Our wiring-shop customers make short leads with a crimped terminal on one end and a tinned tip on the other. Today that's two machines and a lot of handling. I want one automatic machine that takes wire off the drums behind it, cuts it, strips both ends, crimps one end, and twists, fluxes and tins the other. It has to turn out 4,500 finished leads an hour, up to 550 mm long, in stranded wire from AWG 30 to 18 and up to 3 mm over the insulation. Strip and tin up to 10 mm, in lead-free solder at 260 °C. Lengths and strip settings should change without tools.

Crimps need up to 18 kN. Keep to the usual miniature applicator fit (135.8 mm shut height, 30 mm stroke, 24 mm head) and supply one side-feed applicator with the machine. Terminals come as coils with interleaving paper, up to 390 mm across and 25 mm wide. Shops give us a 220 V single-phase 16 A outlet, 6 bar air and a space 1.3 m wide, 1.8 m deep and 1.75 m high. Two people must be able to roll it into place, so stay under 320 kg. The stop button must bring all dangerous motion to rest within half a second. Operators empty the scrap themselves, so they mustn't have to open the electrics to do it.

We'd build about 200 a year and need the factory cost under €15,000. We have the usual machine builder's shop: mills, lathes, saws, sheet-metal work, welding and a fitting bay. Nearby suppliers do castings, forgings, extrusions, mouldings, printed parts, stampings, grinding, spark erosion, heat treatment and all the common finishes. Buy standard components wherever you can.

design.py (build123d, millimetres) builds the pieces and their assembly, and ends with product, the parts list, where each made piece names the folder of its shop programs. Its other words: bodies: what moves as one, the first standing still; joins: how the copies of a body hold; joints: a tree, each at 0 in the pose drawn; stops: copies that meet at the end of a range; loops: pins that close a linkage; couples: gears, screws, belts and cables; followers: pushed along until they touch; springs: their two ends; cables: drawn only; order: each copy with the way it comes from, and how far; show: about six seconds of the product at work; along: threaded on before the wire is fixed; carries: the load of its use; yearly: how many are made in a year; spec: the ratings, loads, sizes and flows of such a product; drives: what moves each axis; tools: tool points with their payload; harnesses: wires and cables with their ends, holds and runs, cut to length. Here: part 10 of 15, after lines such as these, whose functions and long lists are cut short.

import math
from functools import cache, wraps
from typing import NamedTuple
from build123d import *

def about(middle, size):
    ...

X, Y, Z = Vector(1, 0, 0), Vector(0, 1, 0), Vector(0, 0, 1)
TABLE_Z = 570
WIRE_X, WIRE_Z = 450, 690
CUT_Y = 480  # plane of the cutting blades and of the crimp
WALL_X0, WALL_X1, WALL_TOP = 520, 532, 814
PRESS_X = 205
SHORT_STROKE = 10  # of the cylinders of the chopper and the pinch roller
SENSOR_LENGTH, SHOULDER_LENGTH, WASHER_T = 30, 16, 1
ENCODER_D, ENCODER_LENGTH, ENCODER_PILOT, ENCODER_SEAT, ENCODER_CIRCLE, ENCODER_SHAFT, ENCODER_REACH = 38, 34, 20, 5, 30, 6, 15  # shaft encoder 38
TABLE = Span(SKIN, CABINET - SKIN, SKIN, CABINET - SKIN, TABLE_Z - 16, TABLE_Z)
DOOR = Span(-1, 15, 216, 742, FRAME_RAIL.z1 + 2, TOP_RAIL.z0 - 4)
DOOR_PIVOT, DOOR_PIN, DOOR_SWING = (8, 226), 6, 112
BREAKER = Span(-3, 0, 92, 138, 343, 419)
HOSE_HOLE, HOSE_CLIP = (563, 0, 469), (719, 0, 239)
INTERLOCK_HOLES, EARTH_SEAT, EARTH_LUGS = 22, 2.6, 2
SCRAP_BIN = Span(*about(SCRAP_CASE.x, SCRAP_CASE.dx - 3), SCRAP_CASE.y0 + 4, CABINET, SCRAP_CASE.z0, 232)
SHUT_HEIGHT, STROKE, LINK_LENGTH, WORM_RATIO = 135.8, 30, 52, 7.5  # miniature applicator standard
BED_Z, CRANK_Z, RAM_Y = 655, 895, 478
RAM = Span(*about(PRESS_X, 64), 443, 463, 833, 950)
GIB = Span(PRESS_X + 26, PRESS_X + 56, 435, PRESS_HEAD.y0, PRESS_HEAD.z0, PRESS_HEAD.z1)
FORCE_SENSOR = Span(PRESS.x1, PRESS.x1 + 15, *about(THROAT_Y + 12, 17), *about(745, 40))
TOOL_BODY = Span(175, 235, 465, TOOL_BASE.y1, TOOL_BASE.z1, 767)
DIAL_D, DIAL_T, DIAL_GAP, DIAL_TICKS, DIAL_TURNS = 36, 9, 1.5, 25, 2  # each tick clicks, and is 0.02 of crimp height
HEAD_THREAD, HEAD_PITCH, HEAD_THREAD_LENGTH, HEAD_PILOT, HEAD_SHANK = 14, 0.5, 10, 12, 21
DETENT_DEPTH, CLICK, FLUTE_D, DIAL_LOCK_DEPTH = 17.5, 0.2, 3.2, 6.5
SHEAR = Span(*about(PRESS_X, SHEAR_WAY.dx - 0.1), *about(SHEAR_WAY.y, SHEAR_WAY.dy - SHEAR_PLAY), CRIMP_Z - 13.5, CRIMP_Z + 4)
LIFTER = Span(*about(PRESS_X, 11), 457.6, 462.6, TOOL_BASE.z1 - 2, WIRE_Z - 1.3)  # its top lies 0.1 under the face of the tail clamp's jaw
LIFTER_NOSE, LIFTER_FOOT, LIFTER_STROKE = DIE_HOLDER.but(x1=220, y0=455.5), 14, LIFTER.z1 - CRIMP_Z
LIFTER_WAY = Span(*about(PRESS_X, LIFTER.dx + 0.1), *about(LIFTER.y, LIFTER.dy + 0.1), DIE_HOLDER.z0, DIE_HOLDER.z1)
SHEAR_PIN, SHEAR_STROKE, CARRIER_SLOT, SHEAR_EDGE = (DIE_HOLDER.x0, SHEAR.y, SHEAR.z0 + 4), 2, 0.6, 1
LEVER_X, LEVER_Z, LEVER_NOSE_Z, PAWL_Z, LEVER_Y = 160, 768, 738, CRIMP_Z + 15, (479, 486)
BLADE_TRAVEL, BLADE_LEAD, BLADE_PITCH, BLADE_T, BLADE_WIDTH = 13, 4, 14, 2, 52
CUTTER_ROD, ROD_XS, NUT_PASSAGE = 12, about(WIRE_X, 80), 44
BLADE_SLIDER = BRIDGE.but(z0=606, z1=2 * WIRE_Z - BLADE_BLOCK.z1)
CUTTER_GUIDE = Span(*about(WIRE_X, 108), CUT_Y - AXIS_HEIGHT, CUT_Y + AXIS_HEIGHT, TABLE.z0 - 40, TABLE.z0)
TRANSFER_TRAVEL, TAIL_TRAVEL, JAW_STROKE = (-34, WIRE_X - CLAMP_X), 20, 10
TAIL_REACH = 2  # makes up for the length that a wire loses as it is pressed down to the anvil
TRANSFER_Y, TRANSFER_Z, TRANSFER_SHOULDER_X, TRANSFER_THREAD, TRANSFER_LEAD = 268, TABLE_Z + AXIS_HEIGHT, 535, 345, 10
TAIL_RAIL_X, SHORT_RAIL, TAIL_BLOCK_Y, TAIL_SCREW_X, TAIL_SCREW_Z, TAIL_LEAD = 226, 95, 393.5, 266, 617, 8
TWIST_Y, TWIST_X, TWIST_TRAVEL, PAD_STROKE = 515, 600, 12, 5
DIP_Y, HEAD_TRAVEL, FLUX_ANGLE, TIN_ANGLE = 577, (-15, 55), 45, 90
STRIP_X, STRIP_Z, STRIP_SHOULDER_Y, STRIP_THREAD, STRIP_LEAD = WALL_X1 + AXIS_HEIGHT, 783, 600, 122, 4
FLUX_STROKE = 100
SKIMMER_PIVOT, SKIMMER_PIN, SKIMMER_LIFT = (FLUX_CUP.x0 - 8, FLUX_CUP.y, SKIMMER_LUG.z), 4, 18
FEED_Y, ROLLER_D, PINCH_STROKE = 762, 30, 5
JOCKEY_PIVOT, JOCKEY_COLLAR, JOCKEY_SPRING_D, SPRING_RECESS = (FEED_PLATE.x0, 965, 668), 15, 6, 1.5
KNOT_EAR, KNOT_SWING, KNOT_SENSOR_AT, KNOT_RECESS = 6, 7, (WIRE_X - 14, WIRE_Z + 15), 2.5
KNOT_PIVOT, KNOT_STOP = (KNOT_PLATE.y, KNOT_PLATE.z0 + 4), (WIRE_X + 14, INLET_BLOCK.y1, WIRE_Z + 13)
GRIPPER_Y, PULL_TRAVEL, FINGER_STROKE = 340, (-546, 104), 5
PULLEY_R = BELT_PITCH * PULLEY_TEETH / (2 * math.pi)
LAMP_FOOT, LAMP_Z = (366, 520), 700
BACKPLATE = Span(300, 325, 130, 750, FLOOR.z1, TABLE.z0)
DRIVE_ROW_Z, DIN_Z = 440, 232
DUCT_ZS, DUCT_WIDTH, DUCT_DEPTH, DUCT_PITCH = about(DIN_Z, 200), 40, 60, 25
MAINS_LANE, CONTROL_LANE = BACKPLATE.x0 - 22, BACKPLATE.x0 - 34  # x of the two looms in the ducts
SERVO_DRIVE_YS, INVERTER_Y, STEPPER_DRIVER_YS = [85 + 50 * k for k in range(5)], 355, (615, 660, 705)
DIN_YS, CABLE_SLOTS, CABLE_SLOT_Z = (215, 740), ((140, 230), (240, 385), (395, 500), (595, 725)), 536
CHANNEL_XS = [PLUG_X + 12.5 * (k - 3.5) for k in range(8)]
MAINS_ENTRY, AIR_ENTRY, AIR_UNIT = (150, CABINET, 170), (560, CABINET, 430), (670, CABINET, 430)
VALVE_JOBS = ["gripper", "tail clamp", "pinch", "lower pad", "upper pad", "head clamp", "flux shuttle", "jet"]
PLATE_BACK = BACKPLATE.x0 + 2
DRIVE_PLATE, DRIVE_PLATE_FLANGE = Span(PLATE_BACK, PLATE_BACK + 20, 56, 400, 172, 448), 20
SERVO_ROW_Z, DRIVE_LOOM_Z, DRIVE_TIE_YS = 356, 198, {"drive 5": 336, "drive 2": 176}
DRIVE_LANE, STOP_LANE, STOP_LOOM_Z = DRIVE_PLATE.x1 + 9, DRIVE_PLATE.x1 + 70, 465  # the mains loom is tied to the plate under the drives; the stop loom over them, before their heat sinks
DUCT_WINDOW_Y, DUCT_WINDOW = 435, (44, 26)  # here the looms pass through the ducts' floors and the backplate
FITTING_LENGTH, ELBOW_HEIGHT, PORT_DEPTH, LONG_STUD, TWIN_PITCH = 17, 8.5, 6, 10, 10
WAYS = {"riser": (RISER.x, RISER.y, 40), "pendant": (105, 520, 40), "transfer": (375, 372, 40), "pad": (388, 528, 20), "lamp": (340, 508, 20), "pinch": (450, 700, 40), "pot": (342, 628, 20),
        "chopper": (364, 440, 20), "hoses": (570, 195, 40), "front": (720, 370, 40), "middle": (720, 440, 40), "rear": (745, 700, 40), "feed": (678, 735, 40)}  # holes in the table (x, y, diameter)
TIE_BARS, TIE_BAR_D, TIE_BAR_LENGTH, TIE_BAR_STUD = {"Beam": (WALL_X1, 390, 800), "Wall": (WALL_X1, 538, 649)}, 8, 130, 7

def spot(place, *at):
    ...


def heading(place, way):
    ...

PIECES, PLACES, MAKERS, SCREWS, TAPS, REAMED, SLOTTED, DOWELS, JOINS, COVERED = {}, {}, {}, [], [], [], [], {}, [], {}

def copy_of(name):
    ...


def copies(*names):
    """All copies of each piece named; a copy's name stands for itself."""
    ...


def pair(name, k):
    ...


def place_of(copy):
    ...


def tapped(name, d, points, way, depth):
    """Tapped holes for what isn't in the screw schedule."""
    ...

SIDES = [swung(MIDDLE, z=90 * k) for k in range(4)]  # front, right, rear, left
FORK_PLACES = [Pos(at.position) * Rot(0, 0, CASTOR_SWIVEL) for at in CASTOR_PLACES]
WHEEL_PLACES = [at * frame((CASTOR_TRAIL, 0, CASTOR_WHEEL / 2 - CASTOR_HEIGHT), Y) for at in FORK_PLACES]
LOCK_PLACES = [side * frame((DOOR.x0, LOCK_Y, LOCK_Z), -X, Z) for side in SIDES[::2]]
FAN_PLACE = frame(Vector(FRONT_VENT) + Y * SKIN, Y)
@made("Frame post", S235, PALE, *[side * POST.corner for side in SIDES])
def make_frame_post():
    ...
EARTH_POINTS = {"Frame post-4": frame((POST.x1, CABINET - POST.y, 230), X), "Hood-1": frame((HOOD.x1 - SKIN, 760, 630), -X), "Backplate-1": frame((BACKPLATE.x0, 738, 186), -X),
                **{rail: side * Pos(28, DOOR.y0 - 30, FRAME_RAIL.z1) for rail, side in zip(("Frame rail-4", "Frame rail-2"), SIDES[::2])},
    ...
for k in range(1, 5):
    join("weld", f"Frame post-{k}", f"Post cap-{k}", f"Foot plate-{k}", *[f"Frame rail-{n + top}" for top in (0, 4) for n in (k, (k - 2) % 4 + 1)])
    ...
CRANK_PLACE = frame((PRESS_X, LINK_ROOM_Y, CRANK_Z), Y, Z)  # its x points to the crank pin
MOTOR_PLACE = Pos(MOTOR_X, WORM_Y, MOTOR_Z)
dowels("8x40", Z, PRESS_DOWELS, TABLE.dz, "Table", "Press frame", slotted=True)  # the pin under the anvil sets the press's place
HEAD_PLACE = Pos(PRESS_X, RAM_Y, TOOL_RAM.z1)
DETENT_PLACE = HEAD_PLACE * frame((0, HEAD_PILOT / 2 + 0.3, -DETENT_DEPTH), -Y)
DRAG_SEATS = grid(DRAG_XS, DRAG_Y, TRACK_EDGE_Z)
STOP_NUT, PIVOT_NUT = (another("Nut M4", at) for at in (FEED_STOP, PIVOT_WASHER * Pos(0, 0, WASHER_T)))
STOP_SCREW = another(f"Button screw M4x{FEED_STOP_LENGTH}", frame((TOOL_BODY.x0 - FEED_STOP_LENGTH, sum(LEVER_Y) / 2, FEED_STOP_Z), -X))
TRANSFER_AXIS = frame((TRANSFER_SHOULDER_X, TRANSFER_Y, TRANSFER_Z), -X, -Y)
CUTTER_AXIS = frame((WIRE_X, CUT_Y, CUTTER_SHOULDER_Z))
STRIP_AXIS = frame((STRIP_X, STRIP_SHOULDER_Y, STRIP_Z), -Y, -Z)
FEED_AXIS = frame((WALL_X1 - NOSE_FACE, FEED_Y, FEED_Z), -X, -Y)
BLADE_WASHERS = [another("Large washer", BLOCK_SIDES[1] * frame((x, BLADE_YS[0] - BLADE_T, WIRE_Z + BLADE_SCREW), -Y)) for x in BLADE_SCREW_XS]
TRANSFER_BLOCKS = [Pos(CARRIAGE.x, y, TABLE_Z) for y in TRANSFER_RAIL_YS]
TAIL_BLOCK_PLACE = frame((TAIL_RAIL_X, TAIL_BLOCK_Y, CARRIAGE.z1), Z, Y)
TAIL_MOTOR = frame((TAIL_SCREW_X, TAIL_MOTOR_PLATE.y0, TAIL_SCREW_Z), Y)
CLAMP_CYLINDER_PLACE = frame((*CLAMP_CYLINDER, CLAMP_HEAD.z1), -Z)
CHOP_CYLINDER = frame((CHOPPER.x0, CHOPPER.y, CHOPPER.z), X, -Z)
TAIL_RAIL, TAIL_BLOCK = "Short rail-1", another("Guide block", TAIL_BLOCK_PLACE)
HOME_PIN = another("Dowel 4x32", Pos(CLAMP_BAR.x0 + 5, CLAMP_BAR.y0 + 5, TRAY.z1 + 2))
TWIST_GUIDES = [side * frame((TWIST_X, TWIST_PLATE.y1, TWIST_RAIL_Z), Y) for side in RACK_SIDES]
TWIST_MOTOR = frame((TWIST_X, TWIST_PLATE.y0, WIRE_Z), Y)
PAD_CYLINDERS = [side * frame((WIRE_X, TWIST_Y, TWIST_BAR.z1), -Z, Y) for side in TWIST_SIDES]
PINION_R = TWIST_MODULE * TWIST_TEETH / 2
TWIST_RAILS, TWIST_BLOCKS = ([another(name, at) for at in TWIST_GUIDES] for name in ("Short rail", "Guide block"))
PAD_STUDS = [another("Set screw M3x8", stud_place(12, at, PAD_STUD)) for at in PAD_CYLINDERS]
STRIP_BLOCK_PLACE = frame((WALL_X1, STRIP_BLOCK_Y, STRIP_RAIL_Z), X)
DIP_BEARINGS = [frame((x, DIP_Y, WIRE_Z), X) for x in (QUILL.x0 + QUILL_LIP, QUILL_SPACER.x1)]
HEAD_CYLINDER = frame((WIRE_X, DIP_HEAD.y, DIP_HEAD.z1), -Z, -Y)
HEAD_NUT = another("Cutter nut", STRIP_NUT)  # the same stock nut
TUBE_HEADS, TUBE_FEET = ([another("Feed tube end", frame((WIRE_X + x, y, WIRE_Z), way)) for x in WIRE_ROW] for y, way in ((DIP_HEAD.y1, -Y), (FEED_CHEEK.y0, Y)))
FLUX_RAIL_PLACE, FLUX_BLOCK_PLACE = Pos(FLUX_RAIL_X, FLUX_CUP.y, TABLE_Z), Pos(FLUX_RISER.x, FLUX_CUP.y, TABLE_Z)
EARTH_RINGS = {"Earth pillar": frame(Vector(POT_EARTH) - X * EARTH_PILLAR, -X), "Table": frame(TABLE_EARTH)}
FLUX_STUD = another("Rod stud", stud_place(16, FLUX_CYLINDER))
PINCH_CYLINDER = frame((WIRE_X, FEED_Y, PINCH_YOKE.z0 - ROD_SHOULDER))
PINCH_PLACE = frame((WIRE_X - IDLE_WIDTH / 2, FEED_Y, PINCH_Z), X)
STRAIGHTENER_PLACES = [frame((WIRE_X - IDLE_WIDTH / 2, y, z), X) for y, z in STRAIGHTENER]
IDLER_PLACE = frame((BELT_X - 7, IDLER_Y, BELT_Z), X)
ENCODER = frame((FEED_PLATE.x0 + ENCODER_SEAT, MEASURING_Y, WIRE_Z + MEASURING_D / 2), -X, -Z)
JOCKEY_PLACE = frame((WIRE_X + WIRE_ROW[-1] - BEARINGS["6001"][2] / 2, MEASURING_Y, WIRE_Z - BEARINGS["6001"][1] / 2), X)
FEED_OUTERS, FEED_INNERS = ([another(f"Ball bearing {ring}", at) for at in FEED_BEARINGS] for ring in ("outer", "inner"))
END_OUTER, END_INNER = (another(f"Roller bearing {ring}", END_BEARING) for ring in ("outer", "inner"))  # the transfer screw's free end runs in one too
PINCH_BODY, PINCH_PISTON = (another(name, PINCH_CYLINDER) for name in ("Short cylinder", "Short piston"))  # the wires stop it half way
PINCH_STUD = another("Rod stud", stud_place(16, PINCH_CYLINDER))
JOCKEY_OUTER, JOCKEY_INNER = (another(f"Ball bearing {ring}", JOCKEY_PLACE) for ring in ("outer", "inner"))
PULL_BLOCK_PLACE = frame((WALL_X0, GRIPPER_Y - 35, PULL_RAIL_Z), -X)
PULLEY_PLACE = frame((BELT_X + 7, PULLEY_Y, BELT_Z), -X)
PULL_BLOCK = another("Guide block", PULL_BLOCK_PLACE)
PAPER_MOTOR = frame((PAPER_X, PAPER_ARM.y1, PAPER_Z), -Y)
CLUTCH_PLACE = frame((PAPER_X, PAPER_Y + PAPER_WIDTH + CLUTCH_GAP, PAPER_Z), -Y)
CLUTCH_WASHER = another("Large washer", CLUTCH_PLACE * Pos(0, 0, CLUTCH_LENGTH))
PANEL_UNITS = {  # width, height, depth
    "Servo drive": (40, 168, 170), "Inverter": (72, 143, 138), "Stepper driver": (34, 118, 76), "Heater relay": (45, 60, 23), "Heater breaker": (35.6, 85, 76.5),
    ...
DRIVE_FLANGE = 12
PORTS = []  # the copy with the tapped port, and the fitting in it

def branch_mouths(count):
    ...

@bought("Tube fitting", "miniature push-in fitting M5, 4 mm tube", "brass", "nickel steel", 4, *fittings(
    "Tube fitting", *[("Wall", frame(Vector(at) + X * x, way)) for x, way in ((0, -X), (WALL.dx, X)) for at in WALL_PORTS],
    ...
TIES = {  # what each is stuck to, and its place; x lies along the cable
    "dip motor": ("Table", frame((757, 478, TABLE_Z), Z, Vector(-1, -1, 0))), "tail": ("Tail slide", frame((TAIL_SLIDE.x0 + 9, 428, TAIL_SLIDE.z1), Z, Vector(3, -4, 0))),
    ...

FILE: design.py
for owner, fitting in PORTS:  # made pieces are tapped M5 for their fittings
    if "folder" in PIECES[owner.rpartition("-")[0]]:
        tapped(owner, 5, [place_of(fitting).position], heading(place_of(fitting), -Z), LONG_STUD + 2.5 if fitting.startswith("Flux") else PORT_DEPTH)


# ======================================================================== Axes
BODIES, JOINTS, DRIVES = {"frame": copies("Table")}, [], []


def joint(name, kind, on, members, at, axis, travel=None, **more):
    """A joint and the body of the same name that it moves; a screw moves with the piece it is driven into."""
    members = copies(*members)
    BODIES[name] = members + [s.copy for s in SCREWS if s.into in members] + [fitting for owner, fitting in PORTS if owner in members]
    JOINTS.append({"name": name, "type": kind, "on": on, "moves": name, "at": list(at), "axis": list(axis), **({"range": list(travel)} if travel else {}), **more})


def spindle(name, on, members, place, travel=None, **more):
    joint(name, "hinge", on, members, place.position, heading(place, Z), travel, **more)


def drive(name, case, output, rated, peak, speed, brake=False):
    DRIVES.append({"joint": name, "by": [copy_of(case), copy_of(output)], "rated": round(rated, 2), "peak": round(peak, 2), "speed": speed, "brake": brake})


def screw_drive(name, servo, lead, nuts=1):
    """1.27 N m rated and 3.8 peak at 3000 rpm, through a ball screw that is 90% efficient."""
    per_torque = 2000 * math.pi * 0.9 / (lead * nuts)
    drive(name, f"Servo case-{servo}", f"Servo shaft-{servo}", int(1.27 * per_torque), int(3.8 * per_torque), 50 * lead)


def rotor(k, *more):
    return [f"Servo shaft-{k}", f"Servo coupling-{k}", *more]


def rings(kind, k):
    return pair(f"Roller bearing {kind}", k)


def earthing(owner):
    return [f"{piece}-{list(EARTH_POINTS).index(owner) + 1}" for piece in ("Earth stud", "Earth washer", "Nut M6")]


# Press and applicator
spindle("crank", "frame", ["Crankshaft", "Crank key", "Crank washer", "Worm wheel hub"], CRANK_PLACE)
spindle("press motor", "frame", ["Press rotor", "Worm", "Hand wheel"], MOTOR_PLACE)
joint("link", "hinge", "crank", ["Press link", "Link bearing", "Wrist bush"], (PRESS_X, RAM_Y, CRANK_Z + STROKE / 2), Y)
joint("ram", "slide", "frame", ["Press ram", "Wrist pin", "Ram claw"], (PRESS_X, RAM.y, GIB.z), -Z, (0, STROKE))
joint("punches", "slide", "frame", ["Applicator ram", "Conductor punch", "Insulation punch", "Insulation cam", "Shear striker", "Wire presser", "Feed cam", "Detent body", "Dial lock"],
      (PRESS_X, RAM_Y, TOOL_BODY.z1), -Z, (-DIAL_TURNS * HEAD_PITCH, STROKE + DIAL_TURNS * HEAD_PITCH))
joint("crimp dial", "screw", "punches", ["Ram head", "Crimp dial"], HEAD_PLACE.position, Z, (-360 * DIAL_TURNS, 360 * DIAL_TURNS), pitch=HEAD_PITCH, holds_by=["Detent ball-1", "Ram head-1"])
joint("detent", "slide", "punches", ["Detent ball"], DETENT_PLACE.position, Y, (0, 2 * CLICK))
joint("shear", "slide", "frame", ["Carrier shear"], (PRESS_X, SHEAR.y, SHEAR.z0), -Z, (0, SHEAR_STROKE))
joint("lifter", "slide", "frame", ["Wire lifter"], (PRESS_X, LIFTER.y, LIFTER_WAY.z), -Z, (0, LIFTER_STROKE))
joint("drag", "slide", "frame", ["Drag plate"], DRAG_SEATS[0], Z, (0, 2), holds_by="load")  # it is lifted against its springs to lay the strip in, and tips on its heel
joint("feed lever", "hinge", "frame", ["Feed lever", "Pawl pivot", STOP_SCREW, STOP_NUT], (LEVER_X, sum(LEVER_Y) / 2, LEVER_Z), Y, (0, 8))
joint("pawl", "hinge", "feed lever", ["Feed pawl"], (LEVER_X, 472, PAWL_Z), Y, (-10, 0))
drive("crank", "Press motor", "Press rotor", 5.1 * WORM_RATIO * 0.85, 10.2 * WORM_RATIO * 0.85, 1400 * 6 / WORM_RATIO)  # 20 kN at 0.2 above the bottom asks 56 N m

# Cutter
joint("upper blades", "slide", "frame", ["Cutter bridge", "Blade guard", "Cutter rod", "Cutter yoke", "Cutter nut-1", "Blade block-1", "Cut blade-1", "Strip blade-1", "Strip blade-2",
                                         *DOWELS["Cutter bridge"], *DOWELS["Cut blade-1"]],
      (ROD_XS[0], CUT_Y, CUTTER_GUIDE.z), -Z, (0, BLADE_TRAVEL))
joint("lower blades", "slide", "upper blades", ["Blade slider", *copies("Cutter bush")[4:], "Cutter nut-2", "Blade block-2", "Cut blade-2", "Strip blade-3", "Strip blade-4",
                                                *BLADE_WASHERS, *DOWELS["Blade slider"], *DOWELS["Cut blade-2"]],
      (ROD_XS[0], CUT_Y, BLADE_SLIDER.z), Z, (0, 2 * BLADE_TRAVEL))
spindle("cutter screw", "frame", rotor(2, "Cutter screw", "Support sleeve-2"), CUTTER_AXIS)
screw_drive("upper blades", 2, BLADE_LEAD, nuts=2)

# Transfer
joint("transfer", "slide", "frame", ["Transfer carriage", *pair("Guide block", 1), "Transfer nut", "Transfer nut block", TAIL_RAIL, "Tail motor plate", "Tail motor", "Loop bar", "Chain end-1"],
      TRANSFER_BLOCKS[0].position, X, TRANSFER_TRAVEL)
spindle("transfer screw", "frame", rotor(1, "Transfer screw", "Support sleeve-1", END_INNER), TRANSFER_AXIS)
joint("tail strip", "slide", "transfer", ["Tail slide", TAIL_BLOCK, "Tail nut", "Clamp post", HOME_PIN, "Clamp head", "Jaw bush", "Fixed jaw", "Clamp cylinder", "Tie mount-2"],
      TAIL_BLOCK_PLACE.position, Y, (-TAIL_TRAVEL, TAIL_REACH))
spindle("tail screw", "transfer", ["Tail screw"], TAIL_MOTOR)
joint("tail clamp", "slide", "tail strip", ["Moving jaw", "Jaw pin", "Push rod", "Clamp piston"], CLAMP_CYLINDER_PLACE.position, -Z, (0, JAW_STROKE))
screw_drive("transfer", 1, TRANSFER_LEAD)
drive("tail strip", "Tail motor", "Tail screw", 120, 120, 80)
drive("tail clamp", "Clamp cylinder", "Clamp piston", 104, 121, 200)
joint("chopper", "slide", "frame", ["Chopper knife", "Short piston-1", "Rod stud-1"], CHOP_CYLINDER.position, X, (0, SHORT_STROKE))
drive("chopper", "Short cylinder-1", "Short piston-1", 90, 121, 200)

# Twister
TWIST_TURN = math.degrees(TWIST_TRAVEL / PINION_R)
spindle("twist", "frame", ["Twist pinion", "Twist motor shaft"], TWIST_MOTOR, (-int(TWIST_TURN), int(TWIST_TURN)))
drive("twist", "Twist motor", "Twist motor shaft", 0.95, 1.9, 720)  # 53 N on each bar
for k, side in enumerate(("upper", "lower"), 1):
    joint(f"{side} twist bar", "slide", "frame", [f"Twist bar-{k}", TWIST_BLOCKS[k - 1], f"Twist rack-{k}", f"Pad cylinder-{k}"],
          TWIST_GUIDES[k - 1].position, X, (-TWIST_TRAVEL, TWIST_TRAVEL))
    joint(f"{side} pad", "slide", f"{side} twist bar", [PAD_STUDS[k - 1], *[f"{n}-{k}" for n in ("Pad carrier", "Twist pad", "Pad piston")]],
          PAD_CYLINDERS[k - 1].position, heading(PAD_CYLINDERS[k - 1], Z), (0, PAD_STROKE), after={"head strip": 28})
    drive(f"{side} pad", f"Pad cylinder-{k}", f"Pad piston-{k}", 51, 68, 100)

# Dipper and flux shuttle
joint("head strip", "slide", "frame", ["Strip carriage", "Strip block", HEAD_NUT, "Strip nut block", "Dip quill", "Quill spacer", *pair("Ball bearing outer", 1), "Dip motor bracket", "Dip motor",
                                       "Position sensor-3", "Sensor nut-3", *DOWELS["Strip carriage"]],
      STRIP_BLOCK_PLACE.position, Y, HEAD_TRAVEL)
spindle("strip screw", "frame", rotor(3, "Strip screw", "Support sleeve-3"), STRIP_AXIS)
spindle("dip", "head strip", ["Dip head", "Dip shaft", "Dip circlip", "Dip flag", *pair("Ball bearing inner", 1), "Dip coupling", "Dip motor shaft", "Guide tube", *TUBE_HEADS, "Head cylinder"],
        DIP_BEARINGS[0], (0, TIN_ANGLE), after={"head strip": HEAD_TRAVEL[1]})
joint("head clamp", "slide", "dip", ["Head jaw", "Head piston", "Head stud"], HEAD_CYLINDER.position, -Z, (0, JAW_STROKE))
joint("flux shuttle", "slide", "frame", ["Flux arm", "Flux block", "Flux cup", *DOWELS["Skimmer"], "Flux piston", FLUX_STUD], FLUX_BLOCK_PLACE.position, -X, (0, FLUX_STROKE))
joint("skimmer", "hinge", "flux shuttle", ["Skimmer"], SKIMMER_PIVOT, Y, (0, SKIMMER_LIFT))
screw_drive("head strip", 3, STRIP_LEAD)
drive("dip", "Dip motor", "Dip motor shaft", 0.6, 1.2, 360, brake=True)
drive("head clamp", "Head cylinder", "Head piston", 247, 295, 200)
drive("flux shuttle", "Flux cylinder", "Flux piston", 90, 121, 300)

# Feeder and straightener
spindle("feed", "frame", rotor(4, "Feed roller", *FEED_INNERS), FEED_AXIS)
joint("pinch", "slide", "frame", ["Pinch yoke", "Pinch axle-1", PINCH_PISTON, PINCH_STUD, *rings("inner", 6)], PINCH_CYLINDER.position, Z, (0, PINCH_STROKE))
spindle("pinch roller", "pinch", ["Pinch roller", "Pinch tyre", *rings("outer", 6)], PINCH_PLACE)
for k, at in enumerate(STRAIGHTENER_PLACES, 1):
    spindle(f"straightener {k}", "frame", [f"Straightener roller-{k}", *rings("outer", k)], at)
spindle("measuring wheel", "frame", ["Measuring wheel", "Encoder shaft"], ENCODER)
joint("jockey lever", "hinge", "frame", ["Jockey lever", "Jockey axle", JOCKEY_INNER], JOCKEY_PIVOT, X, (0, 7), holds_by="load")
spindle("jockey roller", "jockey lever", [JOCKEY_OUTER], JOCKEY_PLACE)
joint("knot plate", "hinge", "frame", ["Knot plate"], (WIRE_X, *KNOT_PIVOT), X, (0, KNOT_SWING), holds_by="load")
drive("feed", "Servo case-4", "Servo shaft-4", 1.27, 3.8, 5700)
drive("pinch", PINCH_BODY, PINCH_PISTON, 90, 121, 100)

# Puller
joint("pull", "slide", "frame", ["Pull carriage", PULL_BLOCK, "Belt clamp", "Gripper body", "Chain end-2"], PULL_BLOCK_PLACE.position, Y, PULL_TRAVEL)
joint("pull pulley", "hinge", "frame", ["Drive pulley", "Servo shaft-5"], PULLEY_PLACE.position, X)
spindle("pull idler", "frame", ["Idler pulley", *rings("outer", 7)], IDLER_PLACE)  # its axle slides to tension the belt and is then screwed tight
drive("pull", "Servo case-5", "Servo shaft-5", int(1270 / PULLEY_R), int(3800 / PULLEY_R), 1500)
for k, (side, way) in enumerate((("upper", -Z), ("lower", Z)), 1):
    joint(f"{side} finger", "slide", "pull", [f"Pull finger-{k}", f"Gripper jaw-{k}"], PLACES["Gripper jaw"][k - 1].position, way, (0, FINGER_STROKE))
    drive(f"{side} finger", "Gripper body", f"Gripper jaw-{k}", 40, 40, 100)

# Paper wheel, fan, scrap bin, doors and castors
spindle("paper wheel", "frame", ["Clutch hub", "Clutch spring", CLUTCH_WASHER, "Paper motor shaft"], PAPER_MOTOR)
spindle("paper clutch", "paper wheel", ["Paper wheel"], CLUTCH_PLACE, holds_by=["Clutch hub-1", "Paper wheel-1"])
spindle("fan", "frame", ["Fan rotor"], FAN_PLACE)
drive("paper wheel", "Paper motor", "Paper motor shaft", 0.35, 0.35, 60)
drive("fan", "Fan frame", "Fan rotor", 0.01, 0.01, 15000)
joint("scrap bin", "slide", "frame", ["Scrap bin"], (SCRAP_BIN.x, SCRAP_BIN.y, SCRAP_BIN.z0), Y, (0, SCRAP_BIN.dy), comes_out=True, holds_by="hand")
for k, (name, side) in enumerate(zip(("left", "right"), SIDES[::2]), 1):
    joint(f"{name} door", "hinge", "frame", [f"Door-{k}", f"Lock case-{k}", f"Switch spacer-{k + 2}", f"Door magnet-{k}", *pair("Magnet stud", k), *pair("Nut M4", k), *earthing(f"Door-{k}")],
          spot(side, *DOOR_PIVOT, DOOR.z0), Z, (0, DOOR_SWING), after={f"{name} lock": 90}, holds_by="hand")
    spindle(f"{name} lock", f"{name} door", [f"Lock handle-{k}", f"Lock tongue-{k}"], LOCK_PLACES[k - 1], (0, 90), holds_by=[f"Lock case-{k}", f"Lock handle-{k}"])
for k in range(1, 5):
    spindle(f"castor {k} swivel", "frame", [f"Castor fork-{k}"], FORK_PLACES[k - 1])
    spindle(f"castor {k} wheel", f"castor {k} swivel", [f"Castor wheel-{k}"], WHEEL_PLACES[k - 1])


def screw_couple(screw, slide, ratio, between):
    return {"follows": screw, "drive": slide, "ratio": ratio, "between": [copy_of(n) for n in between], "unit": True}


COUPLES = [
    screw_couple("press motor", "crank", WORM_RATIO, ("Worm", "Worm wheel hub")),
    screw_couple("cutter screw", "upper blades", -360 / BLADE_LEAD, ("Cutter screw", "Cutter nut-1")),
    screw_couple("lower blades", "cutter screw", -2 * BLADE_LEAD / 360, ("Cutter nut-2", "Cutter screw")),
    screw_couple("transfer screw", "transfer", 360 / TRANSFER_LEAD, ("Transfer screw", "Transfer nut")),
    screw_couple("tail screw", "tail strip", -360 / TAIL_LEAD, ("Tail screw", "Tail nut")),
    screw_couple("strip screw", "head strip", 360 / STRIP_LEAD, ("Strip screw", HEAD_NUT)),
    {"follows": "upper twist bar", "drive": "twist", "ratio": math.radians(PINION_R), "between": ["Twist rack-1", "Twist pinion-1"]},
    {"follows": "lower twist bar", "drive": "twist", "ratio": -math.radians(PINION_R), "between": ["Twist rack-2", "Twist pinion-1"]},
    {"follows": "pull pulley", "drive": "pull", "ratio": math.degrees(1 / PULLEY_R), "between": ["Drive pulley-1", "Belt clamp-1"], "belt": "Pull belt-1"},
    {"follows": "pull idler", "drive": "pull pulley", "between": ["Idler pulley-1", "Drive pulley-1"], "belt": "Pull belt-1"},
]


# ======================================================================== Hoses and cables
# Mains 220 V 50 Hz, 8.2 A: cord through the gland in the rear panel > terminal row (L0) > main breaker C13 (L1), and from there in the mains loom
#   > contactor (L3) > five servo drives, 2.8 A out each (transfer, puller, cutter, head strip, feeder), and the inverter, 4.2 A out (press motor); 4.8 A in all over a cycle
#   > breaker C6 (L2) > solid state relay (L4) > thermal cut-out (L5) > two pot heaters, 2.2 A in all; the paper motor, 0.02 A; the 24 V supply, 1.2 A
# Earth: terminal row > each drive, the supply, the pot, the paper motor, the table, and the studs of frame and backplate; straps go on to the hood, both doors and the panel that holds the main breaker.
# 24 V 10 A (+24V_PS) goes only to the fuse terminals, and from there: 2 A (+24V_C) to safety relay, temperature module and controller, which feeds the pendant, the length
#   encoder and the dosing valve; 2 A (+24V_IN) to the interface board and its valves; 5 A (+24V_M) through the safety relay (S24) to the three stepper drivers (tail strip,
#   twist, dip, whose driver also lifts the motor's brake); 2 A each to lamp, fan, dump valve and pressure switch.
# Controller: field bus to the servo drives; RS-485 to steppers, inverter and touch panel; outputs 1 to 8 switch the valves (VALVE_JOBS), 0.1 A each, through the board,
#   9 the heater relay, 10 resets the safety relay, 11 opens the dosing valve; inputs 1 to 8 come through the board from the press's top sensor, the strip and
#   wire sensors, the three home sensors and the two flux switches; 9 to 14 directly from the length encoder, the start and reset buttons, the knot
#   sensor and the pressure switch; 15 and 16 read the safety relay (K24, RUN). The analogue module reads the pot's probe and the press's force sensor.
# The stop button and each door switch open the safety relay (stop category 1). At once it takes the 24 V from steppers, valves and dump valve, and RUN from the
#   controller, from the quick-stop input of each servo drive, which brakes at peak torque within 10 ms, and from the inverter, which brakes the press into its resistor within
#   20 degrees of the crank. 0.3 s later its two delayed contacts open both safe-torque-off channels of all six drives (STO, K24) and drop the contactor (K24).
#   The reset goes through the contactor's mirror contact, so that a welded one is found.
# The pot and the paper wheel, which has a slipping clutch, stay on until the main breaker is opened.
# Air 6 bar: service unit on the rear panel > dump valve and pressure switch > manifold > a valve for each cylinder (the chopper shares the lower pad's), and one for
#   the jets that blow the leads and the slugs away.
# Flux: bottle > sight tube > needle valve > dosing valve > spout over the parked cup; what spills over its weir leaves by the sump and its drain hose.
FREE_LENGTHS = {  # of each span between ends and holds
    "Mains cord": [190, 180], "Mains loom": [80, 50, 300, 50, 50, 28, 38, 40, 155, 50, 315, 37, 37, 52, 52, 26, 26, 150, 80, 80, 40, 75, 61, 340, 295, 80, 65, 75, 110, 95, 95, 95, 95],
    "Frame earth": [250], "Backplate earth": [155], "Hood earth": [355, 470], "Door earth 1": [150], "Door earth 2": [150], "Panel earth": [195], "Pot": [510, 70, 105, 42, 70, 55],
    "Control loom": [75, 50, 360, 50, 50, 50, 50, 25, 50, 75, 53, 240, 64, 56, 65, 65, 80, 53, 53, 53, 53, 54, 40, 75, 120, 44, 55],
    "Stop loom": [50, 165, 135, 75, 52, 52, 52, 95, 52, 53, 40, 40, 40, 40], "Bus 5": [595, 365], "Bus 1": [90], "Bus 2": [90], "Bus 3": [90], "Bus 4": [90], "Probe": [535], "Lamp": [755],
    "Inlet sensors": [230, 305, 215, 195, 660], "Force sensor": [62, 740], "Press sensors": [740, 230, 335, 43, 180, 240, 64, 63],
    "Table sensors": [115, 100, 90, 80, 66, 58, 180, 365, 75, 210, 63, 210, 315, 325, 615, 215, 190, 270, 260], "Valves": [275, 285, 20, 20, 20, 20, 20, 20, 50, 29, 29, 29, 29, 29, 29, 29],
    "Left door switch": [105, 450], "Right door switch": [240, 280, 625], "Transfer power": [470, 405], "Transfer encoder": [475, 370], "Puller power": [555, 365], "Puller encoder": [525, 325],
    "Head strip power": [490, 600], "Head strip encoder": [505, 590], "Feeder power": [300, 555], "Feeder encoder": [305, 540], "Cutter power": [390], "Cutter encoder": [450],
    "Press motor": [830, 595], "Brake resistor": [480], "Twist motor": [505, 455], "Dip motor": [350, 840], "Paper motor": [57, 1025], "Fan": [95, 300, 420, 290, 255],
    "Pendant": [135, 175, 830, 80, 235, 200, 195], "Transfer loop": [62, 72, 108, 145, 170, 47, 398, 105, 500, 590, 590], "Gripper loop": [140, 165, 51, 412, 200, 205], "Air inlet": [355],
    "Air supply": [825], "Air guard": [100, 160, 495], "Upper pad feed": [160, 175, 185, 310, 305], "Head clamp feed": [305, 290, 205, 320, 315], "Upper pad A": [125], "Head clamp A": [165],
    "Lower pad A": [485, 565], "Chopper A": [385, 440], "Pinch A": [440, 565], "Flux shuttle A": [245, 395], "Upper pad B": [110], "Head clamp B": [180], "Lower pad B": [455, 550],
    "Chopper B": [430, 425], "Pinch B": [415, 560], "Flux shuttle B": [180, 380], "Jet feed": [150, 515, 565], "Slug jet": [55, 135, 380], "Eject jets": [560, 680], "Jet supply": [275, 410],
    "Jet riser": [170], "Jet loop": [625], "Flux drip": [75], "Flux link": [90], "Flux feed": [585, 345, 430, 250], "Flux dose": [95, 135], "Dosing valve": [465, 730],
    "Flux drain": [650, 580, 170, 200],
}


def end(on, at, out, by="fitting", **more):
    return {"on": copy_of(on), "by": by, "at": list(at), "out": list(Vector(out).normalized()), **more}


def socket(on, at, out, by, row=None):
    """An end given in its unit's own coordinates."""
    keyed = {} if by in ("fitting", "lead", "ferrule", "screw") else {"keyed": "label"}
    return end(on, spot(place_of(on), *at), heading(place_of(on), out), by, row=list(heading(place_of(on), row or (Y if Vector(out).X else X))), **keyed)


def front(on, above, aside, by, row=X):
    """An end on the front of a unit on the backplate."""
    return socket(on, (above, aside, PANEL_UNITS[on.partition("-")[0]][2]), Z, by, row)


def header(n):
    return {"board": "Interface board-1", "ref": f"J{n}", "keyed": "label"}


def lug(owner, out):
    """A ring under the nut of an earth stud."""
    at = EARTH_POINTS[owner]
    return end(earthing(owner)[0], spot(at, 0, 0, EARTH_SEAT), out, "ring M6", row=list(heading(at, Z)))


def mouth(fitting):
    return socket(fitting, (FITTING_LENGTH, 0, ELBOW_HEIGHT), X, "fitting") if "elbow" in fitting else socket(fitting, (0, 0, FITTING_LENGTH), Z, "fitting")


def port(owner, k=0):
    return mouth([fitting for copy, fitting in PORTS if copy == copy_of(owner)][k])


def valve(job, k=0):
    return port(f"Solenoid valve-{VALVE_JOBS.index(job) + 1}", k)


def over(an_end):
    return Vector(an_end["at"]) + (0, 30, 50)


def taped(on, at, along):
    return {"by": "tape", "on": copy_of(on), "at": list(at), "along": list(Vector(along).normalized())}


def mount_of(tie):
    return f"Tie mount-{list(TIES).index(tie) + 1}"


def tied(name, d, aside=0):
    mount = mount_of(name)
    return {"tie": mount, "at": list(spot(place_of(mount), 0, aside, 5.1 + d / 2)), "along": list(heading(place_of(mount), X))}


def barred(k, out, side, d, along):
    """Tied to a tie bar, so far out from its foot."""
    return {"tie": f"Tie bar-{k}", "at": list(spot(place_of(f"Tie bar-{k}"), 0, 0, out) + side * ((TIE_BAR_D + d) / 2 + 0.1)), "along": list(Vector(along).normalized())}


def fork(at, along):
    return {"at": list(at), "along": list(Vector(along).normalized())}


def down(way, dx=0, dy=0):
    """Through a hole in the table."""
    x, y, _ = WAYS[way]
    return [(x + dx, y + dy, z) for z in (TABLE_Z, TABLE.z0)]


def up(*way):
    return down(*way)[::-1]


def slot(y, x=140):
    """Through the backplate and over the drives."""
    return [(BACKPLATE.x0 + 30, y, CABLE_SLOT_Z), (x, y, CABLE_SLOT_Z)]


def bend(chain, run, r):
    return [spot(place_of(chain), x, 0, z) for x, z in ((run, 2 * r), (run + r, r), (run, 0))]


def harness(name, ends, runs, cables, holds=None, after="Hood cleat-1", wires=()):
    """A run names ends and holds, with the points that it is led through between them."""
    lengths, laid = iter(FREE_LENGTHS.get(name, ())), []
    for run in runs:
        more = run if isinstance(run, dict) else {"via": run}
        via = [w for v in more["via"][:-1] for w in ([v, next(lengths, 0)] if isinstance(v, str) else [list(v)])]
        laid.append({**more, "via": via + more["via"][-1:]})
    return {"name": name, "after": after, "ends": ends, "holds": holds or {}, "runs": laid, "wires": list(wires),
            "cables": [{**cable, "from": a, "to": b} for cable, a, b in cables]}


def line(name, cable, first, second, *via, after="Hood cleat-1", **holds):
    return harness(name, {"a": first, "b": second}, [["a", *via, "b"]], [(cable, "a", "b")], holds, after)


def cable_of(kind, amps, **cores):
    return {"kind": kind, "cores": [[net, str(pin), str(pin), colour, 0 if net == "PE" else amps] for pin, (net, colour) in enumerate(cores.items(), 1)]}


def wired(net, size, amps, *pins):
    """Wires from each pin to the next."""
    return [[net, a, b, size, amps] for a, b in zip(pins, pins[1:])]


def mains_pair(n, mm2, amps, *ends):
    """Live on pin 1 and neutral on pin 2, from each end to the next."""
    return [w for pin, net, colour in ((1, "L", "brown"), (2, "N", "blue")) for w in wired(f"{net}{n}", f"{mm2} mm2 {colour}", amps, *[f"{e}.{pin}" for e in ends])]


def bond(name, first, second, *via, after="Hood cleat-1", **holds):
    return harness(name, {"a": first, "b": second}, [["a", *via, "b"]], [], holds, after, wired("PE", "2.5 mm2 flex green-yellow", 0, "a.1", "b.1"))


def sensor_cable(n, signal_pin="2"):
    return {"kind": "3x0.14 robot cable", "cores": [["+24V", "1", "1", "brown", 0.03], [f"IN{n}", signal_pin, "2", "black", 0.01], ["GND", "3", "3", "blue", 0.02]]}


def branch(on, y, side, lane, way, row=Y, pitch=5):
    """Ferrules in the top (side 1) or bottom (-1) of a unit, reached through the slot at y from a loom that runs along way: the end, the breakout and the points between."""
    name, z = on.partition("-")[0], place_of(on).position.Z
    half = PANEL_UNITS[name][1] / 2 - DRIVE_FLANGE * (z != DIN_Z)
    corner = Vector(lane, y, (DRIVE_LOOM_Z, STOP_LOOM_Z)[side > 0] if z == SERVO_ROW_Z else DUCT_ZS[z + side * half > DIN_Z])
    return end(on, (lane + 20 * (lane == DRIVE_LANE), y, z + side * half), Z * side, "ferrule", row=list(row), pitch=pitch), fork(corner - way * 16, way), [corner + Z * (-side * DUCT_WIDTH / 2)]


def loom(name, branches, bends, wires, cables=(), **holds):
    """A trunk from the first branch's end to the last one's; bends are the trunk's points before a branch, where it lies outside the ducts."""
    first, *middle, last = branches
    ends, forks, points = ({key: b[k] for key, b in branches.items()} for k in range(3))
    runs = [[first, *points[first], f"{middle[0]} fork"]]
    for a, b in zip(middle, middle[1:]):
        x, _, z = forks[b]["at"]
        held = {"cover": "spiral"} if b in bends or x > PLATE_BACK else {"in": f"Wiring duct-{1 + (z > DIN_Z)}"}
        runs.append({"via": [f"{a} fork", *bends.get(b, ()), f"{b} fork"], **held})
    runs.append([f"{middle[-1]} fork", *([forks[last]["at"]] if forks[last] else []), *points[last], last])
    runs += [{"via": [f"{key} fork", *points[key], key], **({"cover": "sleeve"} if "after" in ends[key] else {})} for key in middle]
    return harness(name, ends, runs, cables, {**holds, **{f"{key} fork": forks[key] for key in middle}}, wires=wires)


def motor_cable(size, amps):
    return cable_of(f"4x{size} screened cable", amps, U="brown", V="black", W="grey", PE="green-yellow")


def servo_lines(name, servo, place, via, *ties):
    """Power and encoder cable side by side; via gives the points for a cable that lies s to one side."""
    case, drive_copy, y = f"Servo case-{servo}", f"Servo drive-{place}", SERVO_DRIVE_YS[place - 1]
    return [line(f"{name} power", motor_cable(0.5, 2.8), socket(case, (0, 39, -55), Y, "M12 power 4"), socket(drive_copy, (0, 0, 170), Z, "pluggable 5.08 4"),
                 *via(-5), (590, y + 5, SERVO_ROW_Z), **{tie: tied(tie, 6.6, -3.4) for tie in ties}),
            line(f"{name} encoder", ENCODER_CABLE, socket(case, (0, 39, -75), Y, "M12 4"), socket(drive_copy, (42, 0, 170), Z, "pluggable 3.81 4"),
                 *via(5), (580, y + 5, SERVO_ROW_Z + 42), **{tie: tied(tie, 4.6, 2.6) for tie in ties})]


def wall_feed(job, ports, out, tie, *bow):
    """A pair of hoses from ports in the wall to their valve, over the beam's tie bar and along the beam."""
    ends = {**{f"port {n}": port("Wall", ports[k]) for k, n in BOTH}, **{f"valve {n}": valve(job, k) for k, n in BOTH}}
    runs = [*[[f"port {n}", Vector(ends[f"port {n}"]["at"]) + (out - 35, -15, 0), "bar"] for _, n in BOTH], ["bar", *bow, "beam"],
            *[["beam", (WALL_X1 + out, 155, 755), over(valve(job, k)), f"valve {n}"] for k, n in BOTH]]
    return harness(f"{job.capitalize()} feed", ends, runs, [(HOSE_4, f"port {n}", f"valve {n}") for _, n in BOTH], {"bar": barred(1, out, Z, 8, (-1, -1, 0)), "beam": tied(tie, 7)})


def stepper_driver(k, pins=4):
    return socket(f"Stepper driver-{k}", (29.5, 0, 76), Z, f"pluggable 3.81 {pins}")


HOSE_4, HOSE_6, HOSE_8, BLACK_HOSE = ({"kind": f"{colour} PU hose", "d": d} for colour, d in (("white", 4), ("white", 6), ("blue", 8), ("black", 4)))
ENCODER_CABLE = cable_of("4x0.14 screened cable", 0.15, E5V="brown", E0V="blue", PS="white", NPS="black")
PHASES = dict(A1="black", A2="green", B1="red", B2="blue")
STEPPER_CABLE = cable_of("4x0.25 robot cable", 2, **PHASES)
BRAKED_CABLE = {"kind": "6x0.25 robot cable", "cores": [*STEPPER_CABLE["cores"], ["BRAKE1", "5", "5", "brown", 0.2], ["BRAKE2", "6", "6", "white", 0.2]]}
THROTTLE, UNION, SIGHT = (place_of(name).position for name in ("Jet throttle", "Jet union", "Sight tube"))
SIGHT_AXIS, HOLE, BOTH = SIGHT + Vector(-4, 9, 0), Vector(HOSE_HOLE), list(enumerate("AB"))
JETS = [socket("Triple fitting", at, Z, "fitting") for at in branch_mouths(3)]
PAD_OUTLETS, CHOP_OUTLETS = ([socket(twin, at, Z, "fitting") for twin in copies("Twin fitting")] for at in branch_mouths(2))
SERVOS, STEPPERS, CHANNELS = range(1, 6), range(1, 4), range(1, len(CHANNEL_XS) + 1)
DRIVE_CHAIN = ["inverter", *[f"drive {k}" for k in SERVOS[::-1]]]
LINK_Y, REAR_LINK_Y = DIN_YS[0] - 14, DIN_YS[1] + 18  # where the looms pass from duct to duct
RELAY, PLUGGED_LATE = place_of("Heater relay").position, {"after": "Main breaker-1"}
PATCH_CABLE, EARTH_WIRE, SIGNAL_WIRE = {"kind": "Cat6 patch cable", "d": 4, "amps": 0.1}, "1.5 mm2 green-yellow", "0.25 mm2 600 V violet"
SERIAL_CABLE = {"kind": "2x0.14 screened cable", "d": 3, "cores": [["RS485A", "3", "3", "white", 0.02], ["RS485B", "4", "4", "green", 0.02]]}
DOOR_CABLE = cable_of("4x0.25 cable", 0.02, T1="brown", S1="white", T2="blue", S2="black")

MAINS_LOOM = loom(
    "Mains loom",
    {"feed": branch("Terminal row", 715, 1, MAINS_LANE, -Y), "loads": branch("Terminal row", 690, 1, MAINS_LANE, -Y), "earth": branch("Terminal row", 640, 1, MAINS_LANE, -Y),
     "supply": branch("Power supply", 340, 1, MAINS_LANE, -Y), "contactor in": branch("Contactor", 290, 1, MAINS_LANE, -Y, pitch=9),
     "breaker in": branch("Heater breaker", 240, 1, MAINS_LANE, -Y, pitch=18),
     "main in": (end("Main breaker", (45, BREAKER.y, BREAKER.z + 28), Z, "ferrule", row=list(Y), pitch=18, **PLUGGED_LATE), fork((MAINS_LANE, 228, DUCT_ZS[1]), -Y),
                 [(245, 165, 338), (130, 120, 400), (75, BREAKER.y, 440)]),
     "main out": (end("Main breaker", (45, BREAKER.y, BREAKER.z - 28), -Z, "ferrule", row=list(Y), pitch=18, **PLUGGED_LATE), fork((MAINS_LANE, LINK_Y, 308), -Z),
                  [(245, 185, 280), (75, BREAKER.y + 5, 315)]),
     "relay": (end("Heater relay", RELAY + (-16, 0, 30), Z, "ferrule", row=list(Y), pitch=28), fork((MAINS_LANE, LINK_Y, 270), -Z), [(MAINS_LANE, 178, 295)]),
     "breaker out": branch("Heater breaker", 240, -1, MAINS_LANE, Y, pitch=18), "contactor out": branch("Contactor", 290, -1, MAINS_LANE, Y, pitch=9),
     "inverter": branch("Inverter", INVERTER_Y, -1, DRIVE_LANE, -Y),
     **{f"drive {k}": branch(f"Servo drive-{k}", SERVO_DRIVE_YS[k - 1], -1, DRIVE_LANE, -Y, X) for k in SERVOS[::-1]}},
    {"main out": [], "relay": [], "breaker out": [(MAINS_LANE, LINK_Y, 160)],
     "inverter": [(MAINS_LANE, DUCT_WINDOW_Y - 45, DUCT_ZS[0]), (BACKPLATE.x0, DUCT_WINDOW_Y, DUCT_ZS[0]), (322, DUCT_WINDOW_Y + 10, 165), (330, DUCT_WINDOW_Y - 20, DRIVE_LOOM_Z)],
     **{name: [f"{name} tie"] for name in DRIVE_TIE_YS}},
    [*mains_pair(0, 1.5, 8.2, "feed", "main in"), *mains_pair(1, 1.5, 3.4, "main out", "breaker in"), *mains_pair(1, 1.5, 4.8, "main out", "contactor in"),
     *mains_pair(3, 1.5, 4.8, "contactor out", *DRIVE_CHAIN), *mains_pair(2, 1, 3.4, "breaker out", "supply", "loads"),
     *wired("L2", "1 mm2 brown", 2.2, "breaker out.1", "relay.1"), *wired("L4", "1 mm2 black", 2.2, "relay.2", "loads.3"),
     *[w for k, unit in enumerate([*DRIVE_CHAIN, "supply"], 1) for w in wired("PE", EARTH_WIRE, 0, f"earth.{k}", f"{unit}.3")]],
    **{f"{name} tie": tied(name, 8) for name in DRIVE_TIE_YS})

CONTROL_LOOM = loom(
    "Control loom",
    {**{f"stepper {k}": branch(f"Stepper driver-{k}", 565 + 2 * DUCT_PITCH * k, -1, CONTROL_LANE, Y, X) for k in STEPPERS},
     "terminals": branch("Terminal row", 615, -1, CONTROL_LANE, -Y), "temperature": branch("Temperature module", 565, -1, CONTROL_LANE, -Y),
     "outputs": branch("Controller", 515, -1, CONTROL_LANE, -Y, pitch=3.5), "inputs": branch("Controller", 465, -1, CONTROL_LANE, -Y, pitch=3.5),
     "controller": branch("Controller", 415, -1, CONTROL_LANE, -Y), "safety": branch("Safety relay", 390, -1, CONTROL_LANE, -Y, X, 4),
     "supply": branch("Power supply", 340, -1, CONTROL_LANE, -Y, X), "coil": branch("Contactor", 265, -1, CONTROL_LANE, -Y, X),
     "relay": (end("Heater relay", RELAY + (-16, 0, -30), -Z, "ferrule", row=list(Y), pitch=25), fork((CONTROL_LANE, 228, DUCT_ZS[0]), -Y), [(CONTROL_LANE + 6, 175, 148)]),
     "board supply": (header(12), fork((CONTROL_LANE - 14, LINK_Y - 10, 350), Z), []),
     "board outputs": (header(10), fork((CONTROL_LANE - 14, LINK_Y - 22, 410), Z), []), "board inputs": (header(9), None, [])},
    {"terminals": [(CONTROL_LANE, REAR_LINK_Y, z) for z in about(DIN_Z, -130)], "board supply": [(CONTROL_LANE - 4, LINK_Y - 3, 170)], "board outputs": [], "board inputs": []},
    [*wired("+24V_PS", "1.5 mm2 red", 7, "supply.1", "terminals.1"), *wired("GND", "1 mm2 dark blue", 1.5, *[f"{e}.2" for e in ("supply", "safety", "controller", "temperature", "terminals")]),
     *wired("+24V_C", "0.5 mm2 red", 1.5, "terminals.5", "temperature.1", "controller.1", "safety.1"), *wired("+24V_C", "0.5 mm2 red", 0.2, "terminals.5", "safety.5"),
     *wired("+24V_M", "1 mm2 red", 4, "terminals.6", "safety.3"), *wired("S24", "1 mm2 orange", 4, "safety.4", "terminals.3", *[f"stepper {k}.1" for k in STEPPERS[::-1]]),
     *wired("GND", "1 mm2 dark blue", 4, "supply.4", *[f"stepper {k}.2" for k in STEPPERS[::-1]]),
     *wired("K24", "0.5 mm2 orange", 0.2, "coil.1", "safety.6", "inputs.10"), *wired("GND", "0.5 mm2 dark blue", 0.2, "coil.2", "supply.2"),
     *wired("+24V_IN", "0.5 mm2 red", 1.2, "terminals.7", "board supply.1"), *wired("GND", "1 mm2 dark blue", 1.2, "supply.3", "board supply.3"),
     *wired("+24V_IN", "0.5 mm2 red", 0.9, "board supply.2", "safety.7"), *wired("+24VS_IN", "0.5 mm2 orange", 0.9, "safety.8", "board supply.4"),
     *[w for n in CHANNELS for net, plug, colour in (("IN", "inputs", "white"), ("OUT", "outputs", "grey"))
       for w in wired(f"{net}{n}", f"0.25 mm2 600 V {colour}", 0.01, f"{plug}.{n}", f"board {plug}.{n}")],
     *[w for net, a, b in (("GND", "inputs.9", "board inputs.9"), ("HEAT", "outputs.9", "relay.1"), ("GND", "outputs.11", "relay.2"), ("AIR", "terminals.4", "inputs.11"),
                           ("RESET", "outputs.10", "coil.3"), ("CHECKED", "coil.4", "safety.9"))
       for w in wired(net, SIGNAL_WIRE, 0.02, a, b)]],
    [(SERIAL_CABLE, a, b) for a, b in zip(("controller", "stepper 3", "stepper 2"), ("stepper 3", "stepper 2", "stepper 1"))])

STOP_LOOM = loom(
    "Stop loom",
    {"safety": branch("Safety relay", 390, 1, CONTROL_LANE - 8, Y, X, 4), "controller": branch("Controller", 415, 1, CONTROL_LANE - 8, Y, X, 4),
     "inverter": branch("Inverter", INVERTER_Y, 1, STOP_LANE, -Y, X, 4),
     **{f"drive {k}": branch(f"Servo drive-{k}", SERVO_DRIVE_YS[k - 1], 1, STOP_LANE, -Y, X, 4) for k in SERVOS[::-1]}},
    {"inverter": [(MAINS_LANE, DUCT_WINDOW_Y - 8, DUCT_ZS[1] - 12), (BACKPLATE.x0, DUCT_WINDOW_Y, DUCT_ZS[1] - 4), (318, DUCT_WINDOW_Y, 360), "tie", (345, 415, 458)]},
    [*wired("RUN", SIGNAL_WIRE, 0.07, "safety.1", "controller.1", *[f"{unit}.1" for unit in DRIVE_CHAIN]),
     *wired("STO", SIGNAL_WIRE, 0.12, "safety.2", *[f"{unit}.2" for unit in DRIVE_CHAIN]),
     *wired("K24", SIGNAL_WIRE, 0.12, "safety.3", "inverter.5", *[f"{unit}.3" for unit in DRIVE_CHAIN[1:]]),
     *wired("GND", SIGNAL_WIRE, 0.3, "controller.2", "inverter.6", *[f"{unit}.4" for unit in DRIVE_CHAIN[1:]])],
    [(SERIAL_CABLE, "controller", "inverter")], tie=tied("stop loom", 7))

HARNESSES = [
    # Mains and earth
    line("Mains cord", cable_of("3x1.5 cable", 8.2, L0="brown", N0="blue", PE="green-yellow"), {"by": "open", "at": list(Vector(MAINS_ENTRY) + (0, 110, -130)), "out": list(Z)},
         front("Terminal row", 0, 55, "ferrule", Y), "gland", (185, 722, 195), gland={"by": "Mains gland-1", "at": list(Vector(MAINS_ENTRY) + Y * 8), "along": list(-Y)}, after="@rear panel"),
    MAINS_LOOM,
    bond("Frame earth", front("Terminal row", 0, 7, "ferrule"), lug("Frame post-4", -Y), (120, 690, 225)),
    bond("Backplate earth", front("Terminal row", 0, 2, "ferrule"), lug("Backplate-1", -Y), (222, 664, 210), (260, 680, 186)),
    bond("Hood earth", lug("Backplate-1", Y), lug("Hood-1", -Z), (305, 775, 195), (335, 782, 280), "tie", (720, 715, 480), *up("rear", 8, 8), (770, 735, 592),
         after="@hood", tie=tied("hood earth", 4)),
    *[bond(f"Door earth {k}", lug(rail, heading(side, Y)), lug(f"Door-{k}", -Z), spot(side, 40, 235, 160), after=f"@door {k}")
      for k, (rail, side) in enumerate(zip(("Frame rail-4", "Frame rail-2"), SIDES[::2]), 1)],
    bond("Panel earth", lug("Frame rail-4", X), lug("Left panel-1", -Z), (75, 186, 160), (25, 190, 215), after="Main breaker-1"),
    harness("Pot",
            {"plug": {**front("Terminal row", 0, 35, "pluggable 5.08 3", Y), "fitted_in_place": True}, "cut-out": socket("Pot cut-out", (0, 0, 14), Z, "screw"),
             **{f"heater {k}": socket(f"Pot heater-{k}", (0, 0, -6), -Z, "lead") for k in (1, 2)},
             **{name: end(owner, at.position, way, "ring M4", row=list(heading(at, Z))) for name, way, (owner, at) in zip(("earth", "table"), (Y, X), EARTH_RINGS.items())}},
            [{"via": ["plug", (190, 690, 300), (190, 638, 480), (270, WAYS["pot"][1], CABLE_SLOT_Z - 4), (325, WAYS["pot"][1], CABLE_SLOT_Z - 2), "fork"], "cover": "conduit 7"},
             ["fork", (332, 606, 596), "cut-out"], ["fork", (328, 595, 596), (338, 570, 594), "heater 1"], ["fork", (346, 640, 588), "heater 2"],
             ["fork", (336, 640, 584), (331, 660, 590), "earth"], ["fork", (354, 638, 581), (363, 648, 576), "table"]], [],
            {"fork": fork((WAYS["pot"][0] + 2, WAYS["pot"][1], TABLE_Z + 3), Z)},
            wires=[*wired("L4", "1 mm2 PTFE black", 2.2, "plug.1", "cut-out.1"), *wired("PE", "1 mm2 PTFE green-yellow", 0, "table.1", "plug.3", "earth.1"),
                   *[w for k in (1, 2) for w in wired("L5", "1 mm2 PTFE brown", 1.1, "cut-out.2", f"heater {k}.1") + wired("N2", "1 mm2 PTFE blue", 1.1, "plug.2", f"heater {k}.2")]]),
    # Control
    CONTROL_LOOM,
    STOP_LOOM,
    line("Bus 5", PATCH_CABLE, front("Controller", 0, -40, "RJ45"), front("Servo drive-5", -50, 0, "RJ45"),
         (130, 425, 290), (190, 340, 490), (BACKPLATE.x0, 310, CABLE_SLOT_Z), "tie", (520, 315, 470), (570, 312, 340), tie=tied("bus", 4)),
    *[line(f"Bus {k}", PATCH_CABLE, front(f"Servo drive-{k + 1}", -34, 0, "RJ45"), front(f"Servo drive-{k}", -50, 0, "RJ45"), (DRIVE_PLATE.x1 + 220, SERVO_DRIVE_YS[k] - 25, SERVO_ROW_Z - 42))
      for k in SERVOS[:-1]],
    line("Probe", {**cable_of("2x0.25 PTFE thermocouple cable", 0, KP="green", KN="white"), "d": 2.4}, socket("Pot probe", (0, 0, -18), -Z, "lead"),
         front("Temperature module", 0, 0, "pluggable 3.81 2"), (336, 614, 586), *down("pot", -5, -3), (315, 618, CABLE_SLOT_Z), (200, 592, 510), (165, 586, 320)),
    line("Lamp", cable_of("2x0.25 cable", 0.13, P24="red", M24="black"), end("Work lamp", (LAMP_FOOT[0] - 18, LAMP_FOOT[1], LAMP_Z + 4), -X, "lead"),
         front("Terminal row", 0, -42, "pluggable 3.81 2", Y), (328, 515, 680), *down("lamp", -3, 3), (345, 560, 515), *slot(603, 280), (200, 604, 490), (165, 612, 320)),
    harness("Inlet sensors",
            {"encoder": socket("Encoder case", (ENCODER_D / 2 + 14, 0, 10 - ENCODER_LENGTH), X, "M12 4"), "knot": socket("Position sensor-4", (0, 0, -SENSOR_LENGTH), -Z, "lead"),
             "controller": {**front("Controller", 0, 45, "pluggable 3.81 7"), "fitted_in_place": True}},
            [["encoder", (506, 905, 592), (502, 882, 635), "arm", (504, 780, 635), (502, 722, 628), (472, 704, 612), *down("pinch", 9), "join"],
             ["knot", (420, 915, 704), (402, 830, 660), "cheek", (405, 715, 625), *down("pinch", -5, -10), "join"], ["join", *slot(640, 200), (110, 560, 330), "controller"]],
            [(cable_of("4x0.14 screened cable", 0.05, P24="brown", A="white", M24="blue", B="black"), "encoder", "controller"),
             ({"kind": "3x0.14 robot cable", "cores": [["P24", "1", "5", "brown", 0.03], ["KNOT", "2", "6", "black", 0.01], ["M24", "3", "7", "blue", 0.02]]}, "knot", "controller")],
            {"arm": tied("encoder", 4.6), "cheek": tied("knot sensor", 3.9), "join": fork((415, 680, 520), (-2, -1, 0))}),
    line("Force sensor", {**cable_of("3x0.14 screened cable", 0.02, P24="brown", FORCE="white", M24="blue"), "d": 3.5}, end("Force sensor", (FORCE_SENSOR.x, FORCE_SENSOR.y, FORCE_SENSOR.z0), -Z, "lead"),
         {**front("Temperature module", 0, -13, "pluggable 3.81 3"), "fitted_in_place": True}, "tie", (318, 526, 620), *down("lamp", 3, 3), (350, 565, 525), *slot(611, 285), (215, 590, 500), (150, 575, 400), (160, 556, 290), tie=tied("force sensor", 3.5)),
